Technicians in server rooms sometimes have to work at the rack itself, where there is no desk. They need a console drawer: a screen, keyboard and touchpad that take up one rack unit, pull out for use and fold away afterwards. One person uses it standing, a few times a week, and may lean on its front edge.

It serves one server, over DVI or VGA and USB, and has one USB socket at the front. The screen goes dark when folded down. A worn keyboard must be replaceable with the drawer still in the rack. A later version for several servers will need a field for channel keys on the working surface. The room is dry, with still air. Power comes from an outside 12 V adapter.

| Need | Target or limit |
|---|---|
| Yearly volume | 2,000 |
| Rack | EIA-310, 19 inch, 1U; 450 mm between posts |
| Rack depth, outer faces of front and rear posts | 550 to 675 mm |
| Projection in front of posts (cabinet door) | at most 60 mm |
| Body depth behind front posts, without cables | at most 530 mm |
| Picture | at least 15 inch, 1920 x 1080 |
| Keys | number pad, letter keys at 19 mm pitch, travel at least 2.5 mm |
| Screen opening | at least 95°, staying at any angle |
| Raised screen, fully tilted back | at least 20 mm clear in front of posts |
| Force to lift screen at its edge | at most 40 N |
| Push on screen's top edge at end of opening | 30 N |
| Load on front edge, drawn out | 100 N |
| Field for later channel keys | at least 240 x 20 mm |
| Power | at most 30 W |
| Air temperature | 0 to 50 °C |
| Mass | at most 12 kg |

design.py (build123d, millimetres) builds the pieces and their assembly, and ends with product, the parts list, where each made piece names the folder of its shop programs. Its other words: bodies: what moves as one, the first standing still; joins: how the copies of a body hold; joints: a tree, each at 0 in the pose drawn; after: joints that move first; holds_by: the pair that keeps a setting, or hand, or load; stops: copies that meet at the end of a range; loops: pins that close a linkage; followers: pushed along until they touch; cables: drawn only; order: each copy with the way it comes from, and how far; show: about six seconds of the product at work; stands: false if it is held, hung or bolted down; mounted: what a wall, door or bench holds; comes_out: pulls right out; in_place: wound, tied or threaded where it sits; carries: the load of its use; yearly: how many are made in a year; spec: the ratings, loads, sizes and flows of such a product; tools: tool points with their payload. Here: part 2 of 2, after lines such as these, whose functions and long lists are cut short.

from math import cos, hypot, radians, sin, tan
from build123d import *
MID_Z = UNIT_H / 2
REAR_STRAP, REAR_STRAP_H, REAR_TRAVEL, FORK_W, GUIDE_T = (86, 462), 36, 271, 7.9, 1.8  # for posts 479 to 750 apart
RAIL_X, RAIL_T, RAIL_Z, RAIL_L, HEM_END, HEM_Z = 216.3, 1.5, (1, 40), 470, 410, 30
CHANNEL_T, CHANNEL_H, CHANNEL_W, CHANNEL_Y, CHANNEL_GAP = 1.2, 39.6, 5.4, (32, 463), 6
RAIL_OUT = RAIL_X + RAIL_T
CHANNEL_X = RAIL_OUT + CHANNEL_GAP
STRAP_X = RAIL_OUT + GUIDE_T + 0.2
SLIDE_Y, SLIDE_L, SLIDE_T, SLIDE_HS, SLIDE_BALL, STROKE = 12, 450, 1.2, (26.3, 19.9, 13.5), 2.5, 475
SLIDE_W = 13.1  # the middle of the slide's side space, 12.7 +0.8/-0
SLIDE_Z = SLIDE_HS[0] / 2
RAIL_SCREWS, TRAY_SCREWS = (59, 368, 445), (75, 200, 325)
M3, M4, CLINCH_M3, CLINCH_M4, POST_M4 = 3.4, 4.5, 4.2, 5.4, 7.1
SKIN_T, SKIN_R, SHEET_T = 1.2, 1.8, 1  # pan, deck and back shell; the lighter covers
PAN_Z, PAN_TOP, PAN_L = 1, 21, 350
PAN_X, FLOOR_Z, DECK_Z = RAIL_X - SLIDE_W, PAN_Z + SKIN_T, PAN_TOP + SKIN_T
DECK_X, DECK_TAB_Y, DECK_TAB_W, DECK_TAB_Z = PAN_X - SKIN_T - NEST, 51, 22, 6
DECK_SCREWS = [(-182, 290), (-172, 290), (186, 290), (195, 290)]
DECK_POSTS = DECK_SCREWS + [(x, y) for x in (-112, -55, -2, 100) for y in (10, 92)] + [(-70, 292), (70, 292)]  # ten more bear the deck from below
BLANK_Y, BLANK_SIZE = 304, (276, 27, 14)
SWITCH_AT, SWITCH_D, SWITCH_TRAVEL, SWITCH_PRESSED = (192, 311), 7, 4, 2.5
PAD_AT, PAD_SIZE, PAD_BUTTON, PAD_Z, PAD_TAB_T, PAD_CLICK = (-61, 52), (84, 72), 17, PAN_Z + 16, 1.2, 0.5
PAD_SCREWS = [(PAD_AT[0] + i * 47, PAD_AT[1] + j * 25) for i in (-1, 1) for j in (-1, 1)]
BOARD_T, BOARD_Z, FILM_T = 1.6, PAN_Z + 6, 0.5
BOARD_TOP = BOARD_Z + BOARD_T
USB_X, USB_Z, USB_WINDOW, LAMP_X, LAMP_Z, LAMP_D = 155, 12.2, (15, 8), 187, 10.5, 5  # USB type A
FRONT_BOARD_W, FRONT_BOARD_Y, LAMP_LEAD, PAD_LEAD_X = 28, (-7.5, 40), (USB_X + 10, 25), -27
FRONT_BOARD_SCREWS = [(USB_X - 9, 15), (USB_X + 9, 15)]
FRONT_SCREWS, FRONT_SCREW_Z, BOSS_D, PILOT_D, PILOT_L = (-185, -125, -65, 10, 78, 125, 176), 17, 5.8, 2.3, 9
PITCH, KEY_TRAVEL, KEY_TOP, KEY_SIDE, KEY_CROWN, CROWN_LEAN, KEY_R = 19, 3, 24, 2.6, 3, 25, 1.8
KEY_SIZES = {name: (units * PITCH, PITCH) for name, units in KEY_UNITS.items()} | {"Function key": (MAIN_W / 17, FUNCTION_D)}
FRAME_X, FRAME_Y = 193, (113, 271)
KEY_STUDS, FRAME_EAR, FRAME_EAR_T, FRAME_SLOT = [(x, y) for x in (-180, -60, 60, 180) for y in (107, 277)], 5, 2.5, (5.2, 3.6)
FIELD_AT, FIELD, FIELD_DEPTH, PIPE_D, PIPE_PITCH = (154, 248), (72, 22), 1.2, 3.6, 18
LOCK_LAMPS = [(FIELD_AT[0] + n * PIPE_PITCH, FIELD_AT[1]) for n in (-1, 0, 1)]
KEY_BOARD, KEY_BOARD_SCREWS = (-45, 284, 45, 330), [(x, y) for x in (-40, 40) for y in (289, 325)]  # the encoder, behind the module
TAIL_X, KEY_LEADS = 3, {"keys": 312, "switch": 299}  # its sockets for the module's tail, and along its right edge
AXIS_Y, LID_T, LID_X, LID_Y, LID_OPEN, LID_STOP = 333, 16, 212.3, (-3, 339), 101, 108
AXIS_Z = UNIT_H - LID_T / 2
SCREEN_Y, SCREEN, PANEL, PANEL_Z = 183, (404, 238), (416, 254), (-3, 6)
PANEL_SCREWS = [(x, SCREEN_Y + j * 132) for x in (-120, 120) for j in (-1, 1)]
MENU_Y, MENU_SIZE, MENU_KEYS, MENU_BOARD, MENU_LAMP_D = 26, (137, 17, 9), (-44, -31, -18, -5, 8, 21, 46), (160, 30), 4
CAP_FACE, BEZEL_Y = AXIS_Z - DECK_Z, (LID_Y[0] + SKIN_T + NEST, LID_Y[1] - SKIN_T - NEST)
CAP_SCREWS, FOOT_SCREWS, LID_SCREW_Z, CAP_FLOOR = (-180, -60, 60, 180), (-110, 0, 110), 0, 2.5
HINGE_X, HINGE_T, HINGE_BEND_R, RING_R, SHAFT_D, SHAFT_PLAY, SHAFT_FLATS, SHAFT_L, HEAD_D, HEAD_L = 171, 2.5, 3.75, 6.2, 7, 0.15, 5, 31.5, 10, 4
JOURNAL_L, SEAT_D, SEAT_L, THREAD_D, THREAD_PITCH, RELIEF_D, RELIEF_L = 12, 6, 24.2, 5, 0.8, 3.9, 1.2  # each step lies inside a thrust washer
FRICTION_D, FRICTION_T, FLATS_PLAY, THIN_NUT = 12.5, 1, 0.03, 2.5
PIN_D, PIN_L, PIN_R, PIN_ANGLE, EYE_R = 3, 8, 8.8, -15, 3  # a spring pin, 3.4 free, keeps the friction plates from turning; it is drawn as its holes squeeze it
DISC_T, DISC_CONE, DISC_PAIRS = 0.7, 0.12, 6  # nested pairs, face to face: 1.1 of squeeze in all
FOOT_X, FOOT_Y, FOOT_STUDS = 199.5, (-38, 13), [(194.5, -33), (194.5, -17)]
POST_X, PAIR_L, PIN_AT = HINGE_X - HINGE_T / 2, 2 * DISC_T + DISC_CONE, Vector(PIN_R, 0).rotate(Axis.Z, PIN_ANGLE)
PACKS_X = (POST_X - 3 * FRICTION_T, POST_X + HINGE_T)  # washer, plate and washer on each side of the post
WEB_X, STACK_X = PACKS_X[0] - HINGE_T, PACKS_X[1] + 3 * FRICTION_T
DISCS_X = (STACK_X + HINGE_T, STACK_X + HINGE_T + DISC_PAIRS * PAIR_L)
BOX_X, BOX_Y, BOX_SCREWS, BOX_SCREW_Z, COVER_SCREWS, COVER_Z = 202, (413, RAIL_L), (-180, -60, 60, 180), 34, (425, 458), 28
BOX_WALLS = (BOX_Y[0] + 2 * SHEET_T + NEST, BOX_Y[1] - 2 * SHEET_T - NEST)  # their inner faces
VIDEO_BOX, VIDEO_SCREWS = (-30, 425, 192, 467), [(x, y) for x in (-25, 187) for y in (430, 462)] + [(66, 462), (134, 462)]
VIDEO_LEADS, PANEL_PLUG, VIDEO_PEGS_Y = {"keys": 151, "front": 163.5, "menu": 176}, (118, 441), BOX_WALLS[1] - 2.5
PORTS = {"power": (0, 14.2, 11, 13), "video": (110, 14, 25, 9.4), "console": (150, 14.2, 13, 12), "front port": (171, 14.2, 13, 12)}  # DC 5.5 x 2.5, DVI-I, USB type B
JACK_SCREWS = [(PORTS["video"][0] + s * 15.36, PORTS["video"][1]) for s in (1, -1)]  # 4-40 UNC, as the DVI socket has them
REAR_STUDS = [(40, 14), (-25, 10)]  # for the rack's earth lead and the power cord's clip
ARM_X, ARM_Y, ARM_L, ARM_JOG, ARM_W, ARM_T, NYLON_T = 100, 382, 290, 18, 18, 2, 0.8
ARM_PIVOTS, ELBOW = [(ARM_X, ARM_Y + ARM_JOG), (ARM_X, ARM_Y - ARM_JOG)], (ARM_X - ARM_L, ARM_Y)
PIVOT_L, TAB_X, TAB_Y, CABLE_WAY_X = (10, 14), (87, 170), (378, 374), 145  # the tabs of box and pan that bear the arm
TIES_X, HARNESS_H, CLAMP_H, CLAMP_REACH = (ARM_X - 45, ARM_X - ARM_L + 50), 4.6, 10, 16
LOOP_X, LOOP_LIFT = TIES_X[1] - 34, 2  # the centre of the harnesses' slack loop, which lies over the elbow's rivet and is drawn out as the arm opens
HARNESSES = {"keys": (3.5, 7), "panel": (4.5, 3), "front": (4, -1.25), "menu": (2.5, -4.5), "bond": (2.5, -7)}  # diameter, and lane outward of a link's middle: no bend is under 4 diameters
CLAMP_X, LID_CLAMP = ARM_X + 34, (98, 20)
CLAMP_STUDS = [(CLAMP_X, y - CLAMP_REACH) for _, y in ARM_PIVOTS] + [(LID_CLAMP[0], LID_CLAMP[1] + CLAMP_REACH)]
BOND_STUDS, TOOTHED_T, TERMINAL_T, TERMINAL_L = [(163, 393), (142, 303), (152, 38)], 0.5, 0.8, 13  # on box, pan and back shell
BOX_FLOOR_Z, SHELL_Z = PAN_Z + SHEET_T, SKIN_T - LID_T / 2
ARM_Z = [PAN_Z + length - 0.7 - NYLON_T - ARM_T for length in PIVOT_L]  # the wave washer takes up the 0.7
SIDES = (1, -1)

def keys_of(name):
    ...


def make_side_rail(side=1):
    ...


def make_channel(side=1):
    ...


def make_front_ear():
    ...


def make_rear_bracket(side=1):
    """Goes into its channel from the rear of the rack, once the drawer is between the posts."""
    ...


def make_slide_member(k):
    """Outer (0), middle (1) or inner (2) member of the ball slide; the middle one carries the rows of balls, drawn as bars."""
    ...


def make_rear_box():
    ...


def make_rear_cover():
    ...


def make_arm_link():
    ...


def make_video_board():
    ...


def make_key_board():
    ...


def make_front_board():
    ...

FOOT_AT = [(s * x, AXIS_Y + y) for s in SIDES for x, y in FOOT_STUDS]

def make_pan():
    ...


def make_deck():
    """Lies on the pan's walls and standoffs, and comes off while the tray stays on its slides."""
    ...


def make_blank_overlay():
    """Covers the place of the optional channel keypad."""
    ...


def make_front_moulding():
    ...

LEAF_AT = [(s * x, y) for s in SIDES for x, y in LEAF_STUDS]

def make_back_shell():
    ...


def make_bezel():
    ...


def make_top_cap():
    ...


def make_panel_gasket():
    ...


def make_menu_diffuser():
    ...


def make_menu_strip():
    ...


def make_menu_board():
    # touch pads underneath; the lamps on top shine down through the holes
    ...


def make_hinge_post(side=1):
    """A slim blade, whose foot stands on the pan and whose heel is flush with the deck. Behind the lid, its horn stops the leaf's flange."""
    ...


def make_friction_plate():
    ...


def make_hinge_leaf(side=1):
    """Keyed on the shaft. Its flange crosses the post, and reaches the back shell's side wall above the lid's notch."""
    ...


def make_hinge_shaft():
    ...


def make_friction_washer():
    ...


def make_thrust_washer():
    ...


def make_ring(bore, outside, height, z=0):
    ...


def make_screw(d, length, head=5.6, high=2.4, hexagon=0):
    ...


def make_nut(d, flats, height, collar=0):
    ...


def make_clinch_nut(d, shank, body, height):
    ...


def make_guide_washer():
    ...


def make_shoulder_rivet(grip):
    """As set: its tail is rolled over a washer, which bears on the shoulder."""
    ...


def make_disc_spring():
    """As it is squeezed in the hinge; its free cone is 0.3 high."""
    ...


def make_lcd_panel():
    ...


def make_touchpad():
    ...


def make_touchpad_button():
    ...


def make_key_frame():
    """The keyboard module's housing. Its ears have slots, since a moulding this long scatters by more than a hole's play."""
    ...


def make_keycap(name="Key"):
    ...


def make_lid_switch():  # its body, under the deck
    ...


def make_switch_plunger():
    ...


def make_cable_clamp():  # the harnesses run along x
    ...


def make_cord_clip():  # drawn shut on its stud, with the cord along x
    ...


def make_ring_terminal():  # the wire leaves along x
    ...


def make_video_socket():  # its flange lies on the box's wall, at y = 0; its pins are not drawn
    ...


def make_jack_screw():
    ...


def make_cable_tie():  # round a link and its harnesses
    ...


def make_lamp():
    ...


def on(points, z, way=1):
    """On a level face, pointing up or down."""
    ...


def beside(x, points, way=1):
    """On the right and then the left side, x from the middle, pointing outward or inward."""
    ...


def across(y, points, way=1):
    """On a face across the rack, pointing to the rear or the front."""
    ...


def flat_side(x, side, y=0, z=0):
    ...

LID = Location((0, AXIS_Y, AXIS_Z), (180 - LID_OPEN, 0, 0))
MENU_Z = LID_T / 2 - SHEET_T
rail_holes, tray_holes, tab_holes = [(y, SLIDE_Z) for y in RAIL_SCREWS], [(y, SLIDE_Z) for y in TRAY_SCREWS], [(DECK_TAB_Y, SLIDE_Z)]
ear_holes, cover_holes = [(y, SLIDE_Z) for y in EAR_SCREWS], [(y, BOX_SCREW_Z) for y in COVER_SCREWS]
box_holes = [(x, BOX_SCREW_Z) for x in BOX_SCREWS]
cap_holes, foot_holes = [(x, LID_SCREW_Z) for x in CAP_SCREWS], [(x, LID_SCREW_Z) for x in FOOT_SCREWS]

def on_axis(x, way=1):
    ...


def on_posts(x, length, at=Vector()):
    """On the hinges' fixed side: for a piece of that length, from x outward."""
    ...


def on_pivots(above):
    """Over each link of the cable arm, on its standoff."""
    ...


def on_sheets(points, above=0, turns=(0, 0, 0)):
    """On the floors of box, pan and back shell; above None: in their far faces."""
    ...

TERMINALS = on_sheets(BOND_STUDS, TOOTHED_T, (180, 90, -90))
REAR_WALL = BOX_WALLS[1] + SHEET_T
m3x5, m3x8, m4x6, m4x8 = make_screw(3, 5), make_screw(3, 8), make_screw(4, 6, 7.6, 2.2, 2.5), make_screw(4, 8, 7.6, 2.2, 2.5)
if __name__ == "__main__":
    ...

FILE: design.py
    clinch_m3, post_6, lock_nut, stud_10 = make_clinch_nut(3, CLINCH_M3, 6.3, 1.5), make_ring(3, CLINCH_M3, 6), make_nut(4, 7, 3.2, 1.8), make_ring(0, 4, 10)
    clinch_m4, toothed, disc = make_clinch_nut(4, CLINCH_M4, 7.9, 2), make_ring(4.3, 8, TOOTHED_T), make_disc_spring()
    key, function_key, double_key = make_keycap(), make_keycap("Function key"), make_keycap("Double key")
    assembly = Compound(children=[
        flat_side(RAIL_X, 1) * make_side_rail(1),  # Right rail-1
        flat_side(RAIL_X, -1) * make_side_rail(-1),  # Left rail-1

        flat_side(CHANNEL_X, 1) * make_channel(1),  # Right channel-1
        flat_side(CHANNEL_X, -1) * make_channel(-1),  # Left channel-1
        flat_side(STRAP_X, 1, z=MID_Z) * make_rear_bracket(1),  # Right rear bracket-1
        flat_side(STRAP_X, -1, z=MID_Z) * make_rear_bracket(-1),  # Left rear bracket-1
        *[p * make_front_ear() for p in beside(RAIL_OUT, [(0, MID_Z)])],  # Front ear
        *[p * make_ring(4, POST_M4, CHANNEL_GAP - CHANNEL_T) for p in beside(CHANNEL_X - CHANNEL_T, rail_holes, -1)],  # Channel standoff
        *[p * make_guide_washer() for p in beside(RAIL_OUT, rail_holes[1:])],  # Guide washer
        *[p * make_slide_member(0) for p in beside(RAIL_X, [(0, SLIDE_Z)], -1)],  # Outer slide member
        *[p * make_slide_member(1) for p in beside(RAIL_X, [(0, SLIDE_Z)], -1)],  # Middle slide member
        *[p * make_slide_member(2) for p in beside(RAIL_X, [(0, SLIDE_Z)], -1)],  # Inner slide member
        *[p * m4x6 for p in beside(RAIL_X - SLIDE_T, rail_holes, -1)],  # Rail screw
        *[p * m4x6 for p in beside(RAIL_X - SLIDE_T, ear_holes, -1)],  # Ear screw
        *[p * m4x6 for p in beside(PAN_X + SLIDE_T, tray_holes)],  # Tray screw
        *[p * m4x8 for p in beside(PAN_X + SLIDE_T, tab_holes)],  # Tab screw
        Location() * make_rear_box(),  # Rear box-1
        Location() * make_rear_cover(),  # Rear cover-1
        *[p * clinch_m3 for p in across(BOX_WALLS[0], box_holes) + across(BOX_WALLS[1], box_holes, -1)],  # Box nut
        *[p * m3x5 for p in across(BOX_Y[0], box_holes, -1) + across(BOX_Y[1], box_holes)],  # Box screw
        *[p * clinch_m3 for p in beside(RAIL_X - SHEET_T, cover_holes, -1)],  # Cover nut
        *[p * make_screw(3, 5, 5.7, 1.65, 2) for p in beside(RAIL_OUT, cover_holes)],  # Cover screw
        *[p * post_6 for p in on(VIDEO_SCREWS, PAN_Z)],  # Box standoff
        Pos(0, 0, BOARD_Z) * make_video_board(),  # Video board-1
        *[p * m3x5 for p in on(VIDEO_SCREWS, BOARD_TOP)],  # Video board screw
        Pos(PORTS["video"][0], BOX_WALLS[1], BOARD_TOP) * make_video_socket(),  # Video socket-1
        *[p * make_jack_screw() for p in across(REAR_WALL, JACK_SCREWS)],  # Jack screw
        *[p * stud_10 for p in across(BOX_WALLS[1], REAR_STUDS)],  # Rear stud
        across(REAR_WALL, REAR_STUDS)[1] * Rot(0, 0, 180) * make_cord_clip(),  # Cord clip-1
        *[p * lock_nut for p in across(REAR_WALL + TOOTHED_T, REAR_STUDS[:1]) + across(REAR_WALL + 2.4, REAR_STUDS[1:])],  # Rear nut
        *[p * stud_10 for p in on_sheets(BOND_STUDS, None)],  # Bond stud
        *[p * toothed for p in on_sheets(BOND_STUDS) + across(REAR_WALL, REAR_STUDS[:1])],  # Toothed washer
        *[p * make_ring_terminal() for p in TERMINALS],  # Bond terminal
        *[p * lock_nut for p in on_sheets(BOND_STUDS, TOOTHED_T + TERMINAL_T)],  # Bond nut
        Pos(*ELBOW, ARM_Z[0]) * make_arm_link(),  # Arm link-1
        Location((*ELBOW, ARM_Z[1] + ARM_T), (180, 0, 0)) * make_arm_link(),  # Arm link-2
        Pos(*ELBOW, ARM_Z[1] + ARM_T + 0.2) * make_shoulder_rivet(ARM_Z[1] - ARM_Z[0] + ARM_T + 0.2),  # Arm rivet-1
        Pos(*ARM_PIVOTS[0], PAN_Z) * make_ring(3, CLINCH_M3, PIVOT_L[0]),  # Box pivot-1
        Pos(*ARM_PIVOTS[1], PAN_Z) * make_ring(3, CLINCH_M3, PIVOT_L[1]),  # Pan pivot-1
        Pos(*ARM_PIVOTS[0], BOX_FLOOR_Z) * make_ring(4.3, 15, ARM_Z[0] - BOX_FLOOR_Z),  # Box spacer-1
        Pos(*ARM_PIVOTS[1], FLOOR_Z) * make_ring(4.3, 15, ARM_Z[1] - FLOOR_Z),  # Pan spacer-1
        Pos(*ELBOW, ARM_Z[0] + ARM_T) * make_ring(4.5, 15, ARM_Z[1] - ARM_Z[0] - ARM_T),  # Elbow spacer-1
        *[p * make_ring(4.3, 9, NYLON_T) for p in on_pivots(0)],  # Arm washer
        *[p * make_ring(4.3, 9, 0.5) for p in on_pivots(NYLON_T)],  # Wave washer
        *[p * make_ring(3.2, 9, 0.8) for p in on_pivots(NYLON_T + 0.7)],  # Pivot washer
        *[p * m3x8 for p in on_pivots(NYLON_T + 1.5)],  # Pivot screw
        *[p * stud_10 for p in on_sheets(CLAMP_STUDS, None)],  # Clamp stud
        *[p * Pos(0, CLAMP_REACH) * make_cable_clamp() for p in on_sheets(CLAMP_STUDS, 0, (0, 0, 180))],  # Cable clamp
        *[p * lock_nut for p in on_sheets(CLAMP_STUDS, 2.5)],  # Clamp nut
        *[Pos(x, y, z) * make_cable_tie() for (_, y), z in zip(ARM_PIVOTS, ARM_Z) for x in TIES_X],  # Cable tie
        Location() * make_pan(),  # Pan-1
        *[p * post_6 for p in on(FRONT_BOARD_SCREWS + KEY_BOARD_SCREWS, PAN_Z)],  # Board standoff
        *[p * make_ring(0, 3, 10) for p in on(KEY_STUDS, PAN_Z)],  # Keyboard stud
        *[p * clinch_m4 for p in beside(PAN_X - SKIN_T, tray_holes, -1)],  # Tray nut
        *[p * make_ring(3, CLINCH_M3, PAD_Z - PAN_Z) for p in on(PAD_SCREWS, PAN_Z)],  # Touchpad standoff
        *[p * make_ring(3, CLINCH_M3, PAN_TOP - PAN_Z) for p in on(DECK_POSTS, PAN_Z)],  # Deck standoff
        *[p * stud_10 for p in on(FOOT_AT, PAN_Z)],  # Pan stud
        Location() * make_front_moulding(),  # Front moulding-1
        *[p * make_screw(2.9, 9.5, 5.5) for p in across(SKIN_T, [(x, FRONT_SCREW_Z) for x in FRONT_SCREWS])],  # Front screw
        across(-8.7, [(LAMP_X, LAMP_Z)], -1)[0] * make_lamp(),  # Power lamp-1
        Pos(0, 0, BOARD_Z) * make_front_board(),  # Front board-1
        *[p * m3x5 for p in on(FRONT_BOARD_SCREWS, BOARD_TOP)],  # Front board screw
        Pos(*PAD_AT, PAD_Z) * make_touchpad(),  # Touchpad-1
        *[Pos(PAD_AT[0] + s * PAD_SIZE[0] / 4, PAD_AT[1] + (PAD_BUTTON - PAD_SIZE[1]) / 2, PAD_Z) * make_touchpad_button() for s in SIDES],  # Touchpad button
        *[p * m3x5 for p in on(PAD_SCREWS, PAD_Z + PAD_TAB_T)],  # Touchpad screw
        Pos(0, 0, BOARD_Z) * make_key_board(),  # Key board-1
        *[p * m3x5 for p in on(KEY_BOARD_SCREWS, BOARD_TOP)],  # Key board screw
        *[p * key for p in keys_of("Key")],  # Key
        *[p * function_key for p in keys_of("Function key")],  # Function key
        *[p * make_keycap("Tab key") for p in keys_of("Tab key")],  # Tab key
        *[p * make_keycap("Wide key") for p in keys_of("Wide key")],  # Wide key
        *[p * double_key for p in keys_of("Double key")],  # Double key
        *[p * make_keycap("Space bar") for p in keys_of("Space bar")],  # Space bar
        Location() * make_key_frame(),  # Key frame-1
        *[p * make_ring(0, PIPE_D, 0.6) for p in on(LOCK_LAMPS, DECK_Z - FIELD_DEPTH)],  # Light pipe
        *[p * make_nut(3, 5.5, 2.4, 1.6) for p in on(KEY_STUDS, FLOOR_Z + FRAME_EAR_T)],  # Keyboard nut

        Location() * make_deck(),  # Deck-1
        *[p * clinch_m4 for p in beside(DECK_X - SKIN_T, tab_holes, -1)],  # Deck nut
        *[p * m3x5 for p in on(DECK_SCREWS, DECK_Z)],  # Deck screw
        Pos(0, BLANK_Y, DECK_Z) * make_blank_overlay(),  # Blank overlay-1
        Pos(*SWITCH_AT, DECK_Z) * make_lid_switch(),  # Lid switch-1
        Pos(*SWITCH_AT, DECK_Z) * make_switch_plunger(),  # Switch plunger-1
        Pos(*SWITCH_AT, DECK_Z) * make_nut(SWITCH_D, 10, 1.8),  # Switch nut-1
        flat_side(POST_X, 1, AXIS_Y, AXIS_Z) * make_hinge_post(1),  # Right hinge post-1
        flat_side(POST_X, -1, AXIS_Y, AXIS_Z) * make_hinge_post(-1),  # Left hinge post-1
        *[p * lock_nut for p in on(FOOT_AT, FLOOR_Z + HINGE_T)],  # Post nut
        LID * flat_side(WEB_X, 1) * make_hinge_leaf(1),  # Right hinge leaf-1
        LID * flat_side(WEB_X, -1) * make_hinge_leaf(-1),  # Left hinge leaf-1
        *[p * make_hinge_shaft() for p in on_axis(WEB_X)],  # Hinge shaft
        *[p * make_friction_washer() for x in PACKS_X for k in (0, 2) for p in on_axis(x + k * FRICTION_T)],  # Friction washer
        *[p * make_friction_plate() for x in PACKS_X for p in on_posts(x + FRICTION_T, FRICTION_T)],  # Friction plate
        *[p * make_ring(1.8, PIN_D, PIN_L) for p in on_posts(PACKS_X[0] + 0.6, PIN_L, PIN_AT)],  # Plate pin
        *[p * make_thrust_washer() for p in on_axis(STACK_X) + on_axis(DISCS_X[1])],  # Thrust washer
        *[p * disc for k in range(DISC_PAIRS) for n in (0, 1) for p in on_axis(DISCS_X[0] + k * PAIR_L + n * DISC_T + k % 2 * (PAIR_L - DISC_T), (-1) ** k)],  # Disc spring
        *[p * make_nut(THREAD_D, 8, THIN_NUT) for n in (0, 1) for p in on_axis(DISCS_X[1] + HINGE_T + n * THIN_NUT)],  # Hinge nut
        LID * make_back_shell(),  # Back shell-1
        *[LID * p * stud_10 for p in on(LEAF_AT, -LID_T / 2)],  # Lid stud
        *[LID * p * lock_nut for p in on(LEAF_AT, SKIN_T + HINGE_T - LID_T / 2)],  # Leaf nut
        *[LID * p * post_6 for p in on(PANEL_SCREWS, -LID_T / 2)],  # Panel standoff
        LID * make_lcd_panel(),  # LCD panel-1
        *[LID * p * m3x5 for p in on(PANEL_SCREWS, 7 - LID_T / 2)],  # Panel screw
        LID * make_bezel(),  # Bezel-1
        *[LID * p * clinch_m3 for p in across(BEZEL_Y[1] - SHEET_T, cap_holes, -1) + across(BEZEL_Y[0] + SHEET_T, foot_holes)],  # Bezel nut
        LID * Pos(0, SCREEN_Y, MENU_Z - 1.5) * make_panel_gasket(),  # Panel gasket-1
        LID * Pos(0, MENU_Y, MENU_Z - FILM_T) * make_menu_strip(),  # Menu strip-1
        LID * Pos(0, MENU_Y, MENU_Z - 2 * FILM_T) * make_menu_diffuser(),  # Menu diffuser-1
        LID * Location((0, MENU_Y, MENU_Z - 2 * FILM_T), (180, 0, 0)) * make_menu_board(),  # Menu board-1
        LID * Pos(0, LID_Y[1], 0) * make_top_cap(),  # Top cap-1
        *[LID * p * m3x8 for p in across(LID_Y[1] + CAP_FLOOR, cap_holes)],  # Cap screw
        *[LID * p * m3x5 for p in across(LID_Y[0], foot_holes, -1)],  # Lid screw
    ])


def every(name, count):
    return [f"{name}-{n + 1}" for n in range(count)]


def pressed(name, count, *hosts):
    """Press fits, shared evenly among their hosts."""
    return [[copy, hosts[n * len(hosts) // count], "press"] for n, copy in enumerate(every(name, count))]


def put(copies, way, travel=20):
    return {"put": [copies] if isinstance(copies, str) else copies, "from": list(way), "travel": travel}


def both_sides(name, count, way, travel=20):
    """Two steps: the right half of the copies, and the left half; way 1 comes from outside."""
    copies = every(name, count)
    return [put(copies[:count // 2], (way, 0, 0), travel), put(copies[count // 2:], (-way, 0, 0), travel)]


def made(name, material, finish, **more):
    return {name: {"folder": name.lower().replace(" ", "_"), "material": material, "finish": finish, **more}}


def bought(what, *names, **more):
    return {name: {"bought": what, **more} for name in names}


def lid_point(*p):
    return list((LID * Pos(*p)).position)


def hinge_steps(n, hand):
    def of(name, *numbers):
        return [f"{name}-{n + 2 * k}" for k in numbers]

    stack = [f"{hand} hinge leaf-1", *of("Friction washer", 0), *of("Friction plate", 0), *of("Friction washer", 1), f"{hand} hinge post-1", *of("Friction washer", 2), *of("Friction plate", 1), *of("Plate pin", 0),
             *of("Friction washer", 3), *of("Thrust washer", 0), *of("Disc spring", *range(2 * DISC_PAIRS)), *of("Thrust washer", 1), *of("Hinge nut", 0, 1)]
    return {"group": f"{hand} hinge", "steps": [{"put": [f"Hinge shaft-{n}"]}, *(put(copy, (SIDES[n - 1], 0, 0), 50) for copy in stack)]}


def rail_steps(n, hand):
    out, inward = (SIDES[n - 1], 0, 0), (-SIDES[n - 1], 0, 0)

    def half(name, count):
        return every(name, count)[(n - 1) * count // 2:n * count // 2]

    return [{"group": f"{hand} rail", "steps": [{"put": [f"{hand} rail-1"]}, put(half("Guide washer", 4), out)]},
            {"group": f"{hand} channel", "steps": [{"put": [f"{hand} channel-1"]}, put(half("Channel standoff", 6), inward)]},
            put(f"@{hand} rail", out), put(half("Cover screw", 4), out), put([f"Outer slide member-{n}", f"Middle slide member-{n}"], FRONT, 480),
            put(f"Front ear-{n}", out), put(half("Ear screw", 4), inward), put(f"@{hand} channel", out), put(half("Rail screw", 6), inward)]


def sheet_steps(n, way):
    """The bonding terminal and the cable clamp of box (1), pan (2) or back shell (3)."""
    return [put([f"Toothed washer-{n}", f"Cable clamp-{n}"], way, 45), put(f"Bond terminal-{n}", way, 45), put([f"Bond nut-{n}", f"Clamp nut-{n}"], way, 45)]


def harness(name, start, *ends):
    """Through the box's clamp, over both pivots and round the elbow of the cable arm, and through the pan's clamp."""
    (d, lane), z = HARNESSES[name], [link + ARM_T + HARNESS_H / 2 for link in ARM_Z]
    out, back, left, bow = ARM_Y + ARM_JOG + lane, ARM_Y - ARM_JOG - lane, (-1, 0, 0), (ARM_JOG + lane) * sin(radians(45))
    return {"d": d, "finish": "green rubber" if name == "bond" else "black rubber", "through": [
        *start, ["frame", [CLAMP_X, out, BOX_FLOOR_Z + CLAMP_H], left], ["box link", [ARM_X, out, z[0] + 5], left], *(["box link", [x, out, z[0]], left] for x in TIES_X),
        *([link, [LOOP_X - bow, ARM_Y + s * bow, z[1] + LOOP_LIFT], (-0.7 * s, -0.7, 0)] for s, link in zip(SIDES, ("box link", "tray link"))),
        *(["tray link", [x, back, z[1]], X] for x in TIES_X[::-1]),
        ["tray link", [ARM_X, back, z[1] + 5], X], ["tray", [CLAMP_X, back, FLOOR_Z + CLAMP_H], X], *ends]}


def from_plug(name):
    return [["frame", [VIDEO_LEADS[name], VIDEO_BOX[1] + 1, BOARD_TOP + 2], FRONT]]


def into_lid(name):
    """A half turn up, behind the deck's edge, to the hinge axis, along which the lid twists it, and through the lid's clamp."""
    lane = HARNESSES[name][1]
    return [["tray", [CLAMP_X + 22 - lane / 2, PAN_L + 5 - lane / 2, 28], (0, -0.7, 0.7)], ["lid", lid_point(CLAMP_X + 4, 3 - lane / 2, 1), (-1, 0, 0)],
            ["lid", lid_point(LID_CLAMP[0], LID_CLAMP[1] - lane, SHELL_Z + CLAMP_H), (-1, 0, 0)]]


def terminal(n):
    return list((TERMINALS[n] * Pos(TERMINAL_L, 0, 2)).position)


X, Y, Z = (1, 0, 0), (0, 1, 0), (0, 0, 1)
FRONT, BELOW = (0, -1, 0), (0, 0, -1)
LID_UP = (0, -cos(radians(LID_OPEN)), sin(radians(LID_OPEN)))
LID_FACE = (0, -LID_UP[2], LID_UP[1])
LID_DOWN, LID_BACK = [-v for v in LID_UP], [-v for v in LID_FACE]
KEY_COPIES = [copy for name in KEY_SIZES for copy in every(name, len(keys_of(name)))]
KEY_PLACES = [list(p.position) for name in KEY_SIZES for p in keys_of(name)]
ON_SHEETS = ("Bond stud", "Toothed washer", "Bond terminal", "Bond nut", "Clamp stud", "Cable clamp", "Clamp nut")
GREY, BLACK, PLASTIC = "#3d3c3c paint", "#161515 paint", "#4d504e plastic"
SLIDE = "three-member ball slide 26.3 x 12.7 x 450, 25 over-travel, with hold-in detent and lock-out lever, 25 kg"  # detent, lever, end stops and spare holes are not drawn
KEYBOARD = "membrane keyboard module 386 x 158, 104 keys on rubber domes, travel 3, 0.55 N, three lock lamps, 30-way flat tail, 5 V 0.05 W"
TOUCHPAD = "capacitive touchpad module 84 x 72 with two buttons, PS/2, 5 V 0.05 W"
SWITCH = "plunger switch with bush M7 x 0.75, travel 4, normally open, 30 V 0.1 A"
SKIN = "structural steel S355"

product = {
    "name": "1U rack console drawer",
    "yearly": 2000,
    "pieces": {
        # The powder is masked round every screw hole and stud and behind the ears, so that the sheets, the boards' ground and the rack are bonded on bare metal
        **{k: v for hand in ("Right", "Left") for part in ("rail", "channel") for k, v in made(f"{hand} {part}", "steel DC01", BLACK).items()},
        **{k: v for name in ("Front ear", "Right rear bracket", "Left rear bracket") for k, v in made(name, SKIN, BLACK).items()},
        **{k: v for hand in ("Right", "Left") for part in ("post", "leaf") for k, v in made(f"{hand} hinge {part}", "steel C45", "blackened steel").items()},
        **{k: v for name in ("Pan", "Deck", "Back shell") for k, v in made(name, SKIN, GREY).items()},
        **made("Rear cover", "steel DC01", GREY), **made("Bezel", "steel DC01", GREY),
        **{k: v for name in ("Video board", "Key board", "Front board", "Menu board") for k, v in made(name, "FR4", "green").items()},  # the scaler has a generic pin-out, and the chips no firmware
        **made("Rear box", "steel DC01", BLACK), **made("Arm link", "steel DC01", "blackened steel"),
        **made("Front moulding", "ABS", PLASTIC), **made("Top cap", "ABS", PLASTIC), **made("Panel gasket", "foam", "black foam"),
        **made("Blank overlay", "PET", "#323031 plastic"), **made("Menu strip", "PET", "#323031 plastic"), **made("Menu diffuser", "PET", "white plastic"),
        **made("Hinge shaft", "alloy steel 42CrMo4", "blackened steel", threads=[{"male": True, "d": THREAD_D, "pitch": THREAD_PITCH, "from": [0, 0, SHAFT_L], "to": [0, 0, SEAT_L + RELIEF_L]}]),
        **made("Friction washer", "phosphor bronze", "phosphor bronze"), **made("Friction plate", "spring steel", "blackened steel"), **made("Thrust washer", "steel C45", "blackened steel"),
        **bought("ISO7045 M3x5", "Box screw", "Video board screw", "Front board screw", "Key board screw", "Touchpad screw", "Deck screw", "Panel screw", "Lid screw", finish="blackened steel"),
        **bought("ISO7045 M3x8", "Pivot screw", "Cap screw", finish="blackened steel"),
        **bought("ISO7380 M4x8", "Tab screw"), **bought("ISO7380 M4x6", "Rail screw", "Tray screw", "Ear screw"),
        **bought("ISO7380 M3x5", "Cover screw"), **bought("TAPPING 2.9x9.5", "Front screw"),
        **bought("CLINCH M3", "Box nut", "Cover nut", "Bezel nut"), **bought("CLINCH M4", "Deck nut", "Tray nut"),
        **bought("STANDOFF M3x6", "Box standoff", "Board standoff"), **bought("STANDOFF M3x6", "Panel standoff", finish=GREY),
        **bought("weld standoff M4, 7.1 x 4.8, tapped", "Channel standoff", material="mild steel S235", finish=BLACK, grams=1,
                 threads=[{"male": False, "d": 4, "pitch": 0.7, "from": [0, 0, CHANNEL_GAP - CHANNEL_T], "to": [0, 0, 0]}]),
        **bought("STANDOFF M3x16", "Touchpad standoff"), **bought("STANDOFF M3x20", "Deck standoff"),
        **bought("STANDOFF M3x10", "Box pivot"), **bought("STANDOFF M3x14", "Pan pivot"), **bought("STUD M3x10", "Keyboard stud"), **bought("STUD M4x10", "Rear stud"),
        **bought("STUD M4x10", "Pan stud", "Lid stud", "Bond stud", "Clamp stud", finish=GREY),
        **bought("ISO10511 M3", "Keyboard nut"), **bought("ISO10511 M4", "Post nut", "Leaf nut", "Rear nut", "Bond nut", "Clamp nut"), **bought("ISO4035 M5", "Hinge nut"),
        **bought("NYLON M4", "Arm washer"), **bought("DIN137 M4", "Wave washer"),
        **bought("large washer ISO 7093 M3, 3.2 x 9 x 0.8", "Pivot washer", material="steel", finish="zinc steel", grams=0.35),
        **bought("toothed lock washer DIN 6798 A, M4", "Toothed washer", material="spring steel", finish="zinc steel", grams=0.1),
        **bought("crimp ring terminal M4, bare, 1.5-2.5 mm2", "Bond terminal", material="copper, tinned", finish="tin", grams=0.7),
        **bought("spring pin ISO 8752, 3 x 8", "Plate pin", material="spring steel", finish="blackened steel", grams=0.3),
        **bought("shoulder rivet 4.3 x 6.2 with washer", "Arm rivet", material="steel", finish="zinc steel", grams=1.8, set=True),
        **bought("DVI-I socket, right-angled, Molex 74320-1004", "Video socket", material="PBT-GF30 V0", finish="white plastic", grams=9,
                 threads=[{"male": False, "d": 2.85, "pitch": 0.635, "from": [x - PORTS["video"][0], 0, z - BOARD_TOP], "to": [x - PORTS["video"][0], -9.3, z - BOARD_TOP]} for x, z in JACK_SCREWS]),
        **bought("jack screw 4-40 UNC, hexagon 4.75", "Jack screw", material="steel", finish="nickel", grams=0.6, threads=[{"male": True, "d": 2.85, "pitch": 0.635, "from": [0, 0, -5.5], "to": [0, 0, 0]}]),
        **bought("self-adhesive nylon washer 8 x 15 x 1.8, bevelled", "Guide washer", material="PA6", finish="black plastic", grams=0.5),
        **bought("cable tie 2.5 x 100, nylon, 80 N", "Cable tie", material="PA6", finish="black plastic", grams=0.3, flexible=True),
        **bought("screw-down nylon cable clamp for 18 x 4.6, M4", "Cable clamp", material="PA6", finish="black plastic", grams=1.5),
        **bought("nylon cord clip with a loop of 4, for an M4 stud", "Cord clip", material="PA6", finish="black plastic", grams=0.55),
        **bought("nylon spacer 4.3 x 15 x 5.5", "Box spacer", material="PA6", finish="black plastic", grams=1), **bought("nylon spacer 4.3 x 15 x 9.3", "Pan spacer", material="PA6", finish="black plastic", grams=1.7),
        **bought("nylon washer 4.5 x 15 x 2", "Elbow spacer", material="PA6", finish="black plastic", grams=0.4),
        **bought("disc spring DIN 2093 A, 12.5 x 6.2 x 0.7, 660 N", "Disc spring", material="spring steel 51CrV4", finish="blackened steel", grams=0.5),
        **bought(SLIDE, "Outer slide member", "Middle slide member", "Inner slide member", material="steel", finish="blackened steel", grams=150),
        **bought("LCD module 17.3 inch, 1920 x 1080, LVDS, with LED backlight and driver, bonded to a cover glass 416 x 254, 12 V 16 W", "LCD panel", material="glass", finish="#2468c4 plastic", grams=950),
        **bought(TOUCHPAD, "Touchpad", material="ABS", finish="#5e6060 plastic", grams=30), **bought(TOUCHPAD, "Touchpad button", material="ABS", finish="#5e6060 plastic", grams=2),
        **bought(SWITCH, "Lid switch", material="PA6", finish="black plastic", grams=1.5, threads=[{"male": True, "d": SWITCH_D, "pitch": 0.75, "from": [0, 0, 3], "to": [0, 0, -SKIN_T]}]),
        **bought(SWITCH, "Switch plunger", material="PA6", finish="black plastic", grams=0.1),
        **bought("panel nut M7 x 0.75", "Switch nut", material="steel", finish="blackened steel", grams=0.7, threads=[{"male": False, "d": SWITCH_D, "pitch": 0.75, "from": [0, 0, 0], "to": [0, 0, 1.8]}]),
        **bought("blue LED lamp 5 mm, low dome, 3 V 10 mA", "Power lamp", material="PC", finish="#2a9df4 plastic", grams=0.3),
        **bought(KEYBOARD, "Key frame", material="ABS", finish="#343436 plastic", grams=450), **bought(KEYBOARD, *KEY_SIZES, material="ABS", finish="#45464a plastic", grams=0.9),
        **bought(KEYBOARD, "Light pipe", material="PC", finish="#b8c890 plastic", grams=0.01),
    },
    "bodies": {
        "frame": ["Right rail-1"],
        "right bracket": ["Right rear bracket-1"], "left bracket": ["Left rear bracket-1"],
        "right middle": ["Middle slide member-1"], "left middle": ["Middle slide member-2"],
        "box link": ["Arm link-1", "Arm rivet-1", "Elbow spacer-1", "Cable tie-1", "Cable tie-2"], "tray link": ["Arm link-2", "Cable tie-3", "Cable tie-4"],
        "tray": ["Pan-1", "Deck-1", "Front moulding-1", "Power lamp-1", "Front board-1", "Touchpad-1", "Key board-1", "Key frame-1", "Blank overlay-1", "Lid switch-1",
                 "Right hinge post-1", "Left hinge post-1", "Switch nut-1", "Pan pivot-1", "Pan spacer-1", *(f"{name}-2" for name in ("Arm washer", "Wave washer", "Pivot washer", "Pivot screw", *ON_SHEETS)),
                 *(copy for name, count in [("Inner slide member", 2), ("Tray screw", 6), ("Tray nut", 6), ("Tab screw", 2), ("Board standoff", 6), ("Touchpad standoff", 4), ("Deck standoff", 14), ("Pan stud", 4),
                                            ("Front screw", 7), ("Front board screw", 2), ("Key board screw", 4), ("Touchpad screw", 4), ("Light pipe", 3), ("Keyboard stud", 8), ("Keyboard nut", 8), ("Deck nut", 2), ("Deck screw", 4),
                                            ("Post nut", 4), ("Friction plate", 4), ("Plate pin", 2)] for copy in every(name, count))],
        "lid": ["Back shell-1", "Bezel-1", "LCD panel-1", "Panel gasket-1", "Menu strip-1", "Menu diffuser-1", "Menu board-1", "Top cap-1", "Right hinge leaf-1", "Left hinge leaf-1", *(f"{name}-3" for name in ON_SHEETS),
                *(copy for name, count in [("Hinge shaft", 2), ("Friction washer", 8), ("Thrust washer", 4), ("Disc spring", 4 * DISC_PAIRS), ("Hinge nut", 4), ("Lid stud", 6), ("Leaf nut", 6),
                                           ("Panel standoff", 4), ("Panel screw", 4), ("Bezel nut", 7), ("Cap screw", 4), ("Lid screw", 3)] for copy in every(name, count))],
        **{copy.lower(): [copy] for copy in ["Switch plunger-1", *every("Touchpad button", 2), *KEY_COPIES]},
    },
    "joins": [
        # Stud-welded by capacitor discharge before the powder, which leaves the channel's face unmarked
        *([copy, f"{'Right' if n < 3 else 'Left'} channel-1", "weld"] for n, copy in enumerate(every("Channel standoff", 6))),
        # The other standoffs, the studs and the clinch nuts are self-clinched: the sheet flows into a groove, so they are drawn at the size of their holes
        *pressed("Cover nut", 4, "Rear cover-1"), *pressed("Box nut", 8, "Rear box-1"), *pressed("Box standoff", 6, "Rear box-1"), *pressed("Box pivot", 1, "Rear box-1"), *pressed("Rear stud", 2, "Rear box-1"),
        *pressed("Board standoff", 6, "Pan-1"), *pressed("Touchpad standoff", 4, "Pan-1"), *pressed("Deck standoff", 14, "Pan-1"), *pressed("Pan stud", 4, "Pan-1"),
        *pressed("Keyboard stud", 8, "Pan-1"), *pressed("Tray nut", 6, "Pan-1"), *pressed("Pan pivot", 1, "Pan-1"),
        *pressed("Bond stud", 3, "Rear box-1", "Pan-1", "Back shell-1"), *pressed("Clamp stud", 3, "Rear box-1", "Pan-1", "Back shell-1"),
        *pressed("Deck nut", 2, "Deck-1"), *pressed("Plate pin", 2, "Right hinge post-1", "Left hinge post-1"),
        *pressed("Friction plate", 4, *every("Plate pin", 2) * 2),
        ["Video socket-1", "Video board-1", "solder"], *pressed("Lid stud", 6, "Back shell-1"), *pressed("Panel standoff", 4, "Back shell-1"), *pressed("Bezel nut", 7, "Bezel-1"),
        *([f"Cable tie-{n + 1}", f"Arm link-{n // 2 + 1}", "tie"] for n in range(4)), ["Power lamp-1", "Front moulding-1", "glue"],
        *([copy, host, "glue"] for copy, host in zip(every("Guide washer", 4), ["Right rail-1"] * 2 + ["Left rail-1"] * 2)),
        ["Blank overlay-1", "Deck-1", "glue"], ["Panel gasket-1", "Bezel-1", "glue"], ["Menu strip-1", "Bezel-1", "glue"], ["Menu diffuser-1", "Menu strip-1", "glue"], ["Menu board-1", "Menu diffuser-1", "glue"],
    ],

    "joints": [
        # The tray draws both middle members along, so the three slide joints make one stroke; they are held at its two ends only, by detent and lock-out
        {"name": "right slide", "type": "slide", "on": "frame", "moves": "right middle", "at": [RAIL_X - SLIDE_W / 2, SLIDE_Y, SLIDE_Z], "axis": FRONT, "range": [0, STROKE / 2], "holds_by": ["Outer slide member-1", "Middle slide member-1"]},
        {"name": "left slide", "type": "slide", "on": "frame", "moves": "left middle", "at": [SLIDE_W / 2 - RAIL_X, SLIDE_Y, SLIDE_Z], "axis": FRONT, "range": [0, STROKE / 2], "after": {"right slide": STROKE / 2},
         "holds_by": ["Outer slide member-2", "Middle slide member-2"]},
        {"name": "drawer", "type": "slide", "on": "right middle", "moves": "tray", "at": [RAIL_X - SLIDE_W / 2, SLIDE_Y, SLIDE_Z], "axis": FRONT, "range": [0, STROKE / 2], "holds_by": ["Middle slide member-1", "Inner slide member-1"]},
        {"name": "lid", "type": "hinge", "on": "tray", "moves": "lid", "at": [HINGE_X, AXIS_Y, AXIS_Z], "axis": [-1, 0, 0], "range": [-LID_OPEN, LID_STOP - LID_OPEN], "holds_by": ["Friction washer-3", "Right hinge post-1"]},
        # The arm's two hinges have no stops and don't turn all round: the stroke bounds them through the loop
        {"name": "arm root", "type": "hinge", "on": "frame", "moves": "box link", "at": [*ARM_PIVOTS[0], ARM_Z[0]], "axis": Z},
        {"name": "arm elbow", "type": "hinge", "on": "box link", "moves": "tray link", "at": [*ELBOW, ARM_Z[1]], "axis": Z},
        # The rear brackets' range is their working one, and they come out beyond it; the rack's screws hold their setting
        *({"name": f"{hand.lower()} depth", "type": "slide", "on": "frame", "moves": f"{hand.lower()} bracket", "at": [s * STRAP_X, RAIL_SCREWS[2], SLIDE_Z], "axis": Y, "range": [0, REAR_TRAVEL],
           "comes_out": True} for s, hand in zip(SIDES, ("Right", "Left"))),
        {"name": "lid switch", "type": "slide", "on": "tray", "moves": "switch plunger-1", "at": [*SWITCH_AT, DECK_Z], "axis": Z, "range": [-SWITCH_TRAVEL, 0]},
        *({"name": f"click {n}", "type": "slide", "on": "tray", "moves": f"touchpad button-{n}", "at": [PAD_AT[0] + s * PAD_SIZE[0] / 4, PAD_AT[1] + (PAD_BUTTON - PAD_SIZE[1]) / 2, DECK_Z], "axis": BELOW, "range": [0, PAD_CLICK]} for n, s in enumerate(SIDES, 1)),
        *({"name": copy.lower(), "type": "slide", "on": "tray", "moves": copy.lower(), "at": at, "axis": BELOW, "range": [0, KEY_TRAVEL]} for copy, at in zip(KEY_COPIES, KEY_PLACES)),
    ],
    "loops": [{"between": ["tray link", "tray"], "at": [*ARM_PIVOTS[1], ARM_Z[1]], "axis": Z}],
    "followers": [{"joint": "lid switch", "between": ["Switch plunger-1", "Bezel-1"], "toward": 1}],
    "stops": [*({"joint": "lid", "at": LID_STOP - LID_OPEN, "between": [f"{hand} hinge leaf-1", f"{hand} hinge post-1"]} for hand in ("Right", "Left")),
              {"joint": "lid", "at": -LID_OPEN, "between": ["Top cap-1", "Front moulding-1"]}],
    "cables": [
        # Each is a bought harness of several cores with a latching plug at its board; the two USB leads are shielded pairs of 90 ohm; cores and plugs are not drawn
        harness("panel", [["frame", [PANEL_PLUG[0] + 14, PANEL_PLUG[1], BOARD_TOP + 14], X], ["frame", [CLAMP_X + 23, VIDEO_BOX[1] - 3, 17], FRONT]], *into_lid("panel"),
                ["lid", lid_point(LID_CLAMP[0] - 40, LID_CLAMP[1], SHELL_Z + 3), (-1, 0, 0)], ["lid", lid_point(LID_CLAMP[0] - 70, SCREEN_Y - PANEL[1] / 2, 0), LID_UP]),
        harness("menu", [*from_plug("menu"), ["frame", [TAB_X[1] - 3, BOX_WALLS[0] - 1, 15], (-0.8, -0.6, 0)]], *into_lid("menu"), ["lid", lid_point(MENU_BOARD[0] / 2 - 3, MENU_Y, 3), (-1, 0, 0)]),
        harness("keys", from_plug("keys"), ["tray", [CLAMP_X + 18, PAN_L - 12, 12], FRONT], *(["tray", [x, KEY_LEADS["keys"], BOARD_TOP + 2], (-1, 0, 0)] for x in (CLAMP_X - 10, KEY_BOARD[2] - 3))),
        harness("front", from_plug("front"), *(["tray", [CLAMP_X + 26, y, 7], FRONT] for y in (PAN_L - 10, FRAME_Y[1] + 33)), ["tray", [179, FRAME_Y[1] + 14, 9], X],
                *(["tray", [FRAME_X + 5, y, 7], FRONT] for y in (FRAME_Y[1] - 5, FRAME_Y[0] - 12)), ["tray", [USB_X, FRONT_BOARD_Y[1] - 3, BOARD_TOP + 2], FRONT]),
        harness("bond", [["frame", terminal(0), (-1, 0, 0)]], ["tray", [CLAMP_X + 17, PAN_L + 4, 6], FRONT], ["tray", terminal(1), FRONT]),
        {"d": 2.5, "finish": "green rubber", "through": [["tray", terminal(1), Y], ["tray", [BOND_STUDS[1][0], PAN_L, 9], Y], ["tray", [BOND_STUDS[1][0], PAN_L + 11, 20], Z],
                                                         ["tray", [BOND_STUDS[1][0] + 2, PAN_L - 1, 31], FRONT], ["lid", terminal(2), LID_UP]]},
        {"d": 2.5, "finish": "black rubber", "through": [["tray", [PAD_LEAD_X, KEY_BOARD[1] + 3, BOARD_TOP + 2], FRONT], *(["tray", [PAD_LEAD_X, y, FLOOR_Z + 2], FRONT] for y in FRAME_Y[::-1]),
                                                         ["tray", [PAD_LEAD_X, PAD_AT[1] + 20, PAD_Z], Z]]},
        {"d": 2, "finish": "white plastic", "through": [["tray", [TAIL_X, y, BOARD_TOP + 1], Y] for y in (FRAME_Y[1], KEY_BOARD[1] + 3)]},  # the keyboard's flat tail, drawn round
        *({"d": 1, "finish": colour, "through": [["tray", [LAMP_LEAD[0], LAMP_LEAD[1] + 1.27 * s, BOARD_TOP], Z], ["tray", [LAMP_X + s, 5, LAMP_Z], FRONT]]} for s, colour in zip(SIDES, ("red rubber", "black rubber"))),
        *({"d": 1, "finish": colour, "through": [["tray", [KEY_BOARD[2] - 3, KEY_LEADS["switch"] + s, BOARD_TOP + 2], X], ["tray", [HINGE_X - 10, AXIS_Y + FOOT_Y[0] - 6 + s, 14], X],
                                                 ["tray", [HINGE_X + 8 - s, AXIS_Y + FOOT_Y[0] - 1, 14], (0.3, 0.95, 0)],
                                                 ["tray", [SWITCH_AT[0] - 4.7, SWITCH_AT[1] + s, DECK_Z - 6], X]]} for s, colour in zip(SIDES, ("red rubber", "black rubber"))),
    ],
    "order": [
        # Clinch parts go in before their sheet is powder-coated, and each harness is plugged in before its room is closed
        {"put": ["Rear cover-1"]}, *both_sides("Cover nut", 4, -1), *rail_steps(1, "Right"), *rail_steps(2, "Left"),
        {"group": "board", "steps": [{"put": ["Video board-1"]}, put("Video socket-1", Z)]},
        {"group": "box", "steps": [{"put": ["Rear box-1"]}, put(every("Box nut", 8)[:4], Y, 10), put(every("Box nut", 8)[4:] + every("Rear stud", 2), FRONT, 12),
                                   put(every("Box standoff", 6) + ["Box pivot-1", "Bond stud-1", "Clamp stud-1"], BELOW, 25), *sheet_steps(1, Z),
                                   {"put": ["@board"], "path": [[0, -7.5, 0], [0, 0, 50]]}, put(every("Video board screw", 6), Z, 40),
                                   put(every("Jack screw", 2) + ["Toothed washer-4", "Cord clip-1"], Y), put(every("Rear nut", 2), Y)]},
        put("@box", BELOW, 50), put(every("Box screw", 8)[:4], FRONT), put(every("Box screw", 8)[4:], Y),
        hinge_steps(1, "Right"), hinge_steps(2, "Left"),
        {"group": "bezel", "steps": [{"put": ["Bezel-1"]}, put(every("Bezel nut", 7)[:4], LID_DOWN, 10), put(every("Bezel nut", 7)[4:], LID_UP, 10),
                                     *(put(copy, LID_BACK) for copy in ("Panel gasket-1", "Menu strip-1", "Menu diffuser-1", "Menu board-1"))]},
        {"group": "lid", "steps": [{"put": ["Back shell-1"]}, put(every("Lid stud", 6) + every("Panel standoff", 4) + ["Bond stud-3", "Clamp stud-3"], LID_BACK), *sheet_steps(3, LID_FACE),
                                   put("@Right hinge", LID_FACE, 40), put("@Left hinge", LID_FACE, 40), put(every("Leaf nut", 6), LID_FACE),
                                   put("LCD panel-1", LID_FACE), put(every("Panel screw", 4), LID_FACE), put("@bezel", LID_FACE, 60), put(every("Lid screw", 3), LID_DOWN), put("Top cap-1", LID_UP), put(every("Cap screw", 4), LID_UP, 30)]},
        {"group": "deck", "steps": [{"put": ["Deck-1"]}, *both_sides("Deck nut", 2, -1), put("Blank overlay-1", Z), put(["Lid switch-1", "Switch plunger-1"], BELOW, 25), put("Switch nut-1", Z)]},
        {"group": "tray", "steps": [
            {"put": ["Pan-1"]}, *both_sides("Tray nut", 6, -1),
            put(every("Board standoff", 6) + every("Keyboard stud", 8) + every("Touchpad standoff", 4) + every("Deck standoff", 14) + every("Pan stud", 4) + ["Pan pivot-1", "Bond stud-2", "Clamp stud-2"], BELOW, 25),
            *sheet_steps(2, Z),
            {"group": "front", "steps": [{"put": ["Front moulding-1"]}, put("Power lamp-1", Y)]}, put("@front", FRONT), put(every("Front screw", 7), Y),
            {"put": ["Front board-1"], "path": [[0, 12.5, 0], [0, 0, 30]]}, put(every("Front board screw", 2), Z),
            put(["Touchpad-1", *every("Touchpad button", 2)], Z), put(every("Touchpad screw", 4), Z),
            put(["Key frame-1", *KEY_COPIES, *every("Light pipe", 3)], Z), put(every("Keyboard nut", 8), Z), put("Key board-1", Z), put(every("Key board screw", 4), Z),
            put("@lid", Z, 30), put(every("Post nut", 4), Z, 25),
            {"put": ["@deck"], "path": [[0, 0, 6.8], [0, -33, 0], [0, 0, 30]]}, put(every("Deck screw", 4), Z),
            *both_sides("Inner slide member", 2, 1), *both_sides("Tray screw", 6, 1), *both_sides("Tab screw", 2, 1)]},
        put("@tray", FRONT, 480),
        {"group": "arm", "steps": [{"put": ["Arm link-1"]}, put("Elbow spacer-1", Z), put("Arm link-2", Z), put("Arm rivet-1", Z)]},
        *(put(copies, Z, 45) for copies in (["Box spacer-1", "Pan spacer-1"], "@arm", *(every(name, 2) for name in ("Arm washer", "Wave washer", "Pivot washer", "Pivot screw")))),
        {"put": every("Cable tie", 4), "in_place": "tied"}, put(["Right rear bracket-1", "Left rear bracket-1"], Y, 400),
    ],
    "show": [{"move": {"lid": -LID_OPEN}, "seconds": 1.2}, {"move": {"right slide": STROKE / 2, "left slide": STROKE / 2, "drawer": STROKE / 2}, "seconds": 1.5}, {"move": {"lid": 0}, "seconds": 1.3}, {"light": True, "seconds": 0.6},
             *({"move": {key: travel}, "seconds": 0.2} for key in ("key-26", "key-40", "space bar-1") for travel in (KEY_TRAVEL, 0))],
    "carries": [{"on": ["Deck-1"], "newtons": 100}],
    "stands": False,
    "mounted": ["Front ear-1", "Front ear-2", "Right rear bracket-1", "Left rear bracket-1"],
    "spec": {"mates": [["Front ear-1", "rack 19 1U"]], "swap": {"pull": FRONT, "grip": "Front moulding-1", "tools": True}, "volts": 12, "watts": 22},  # from an outside adapter, so no mains
}
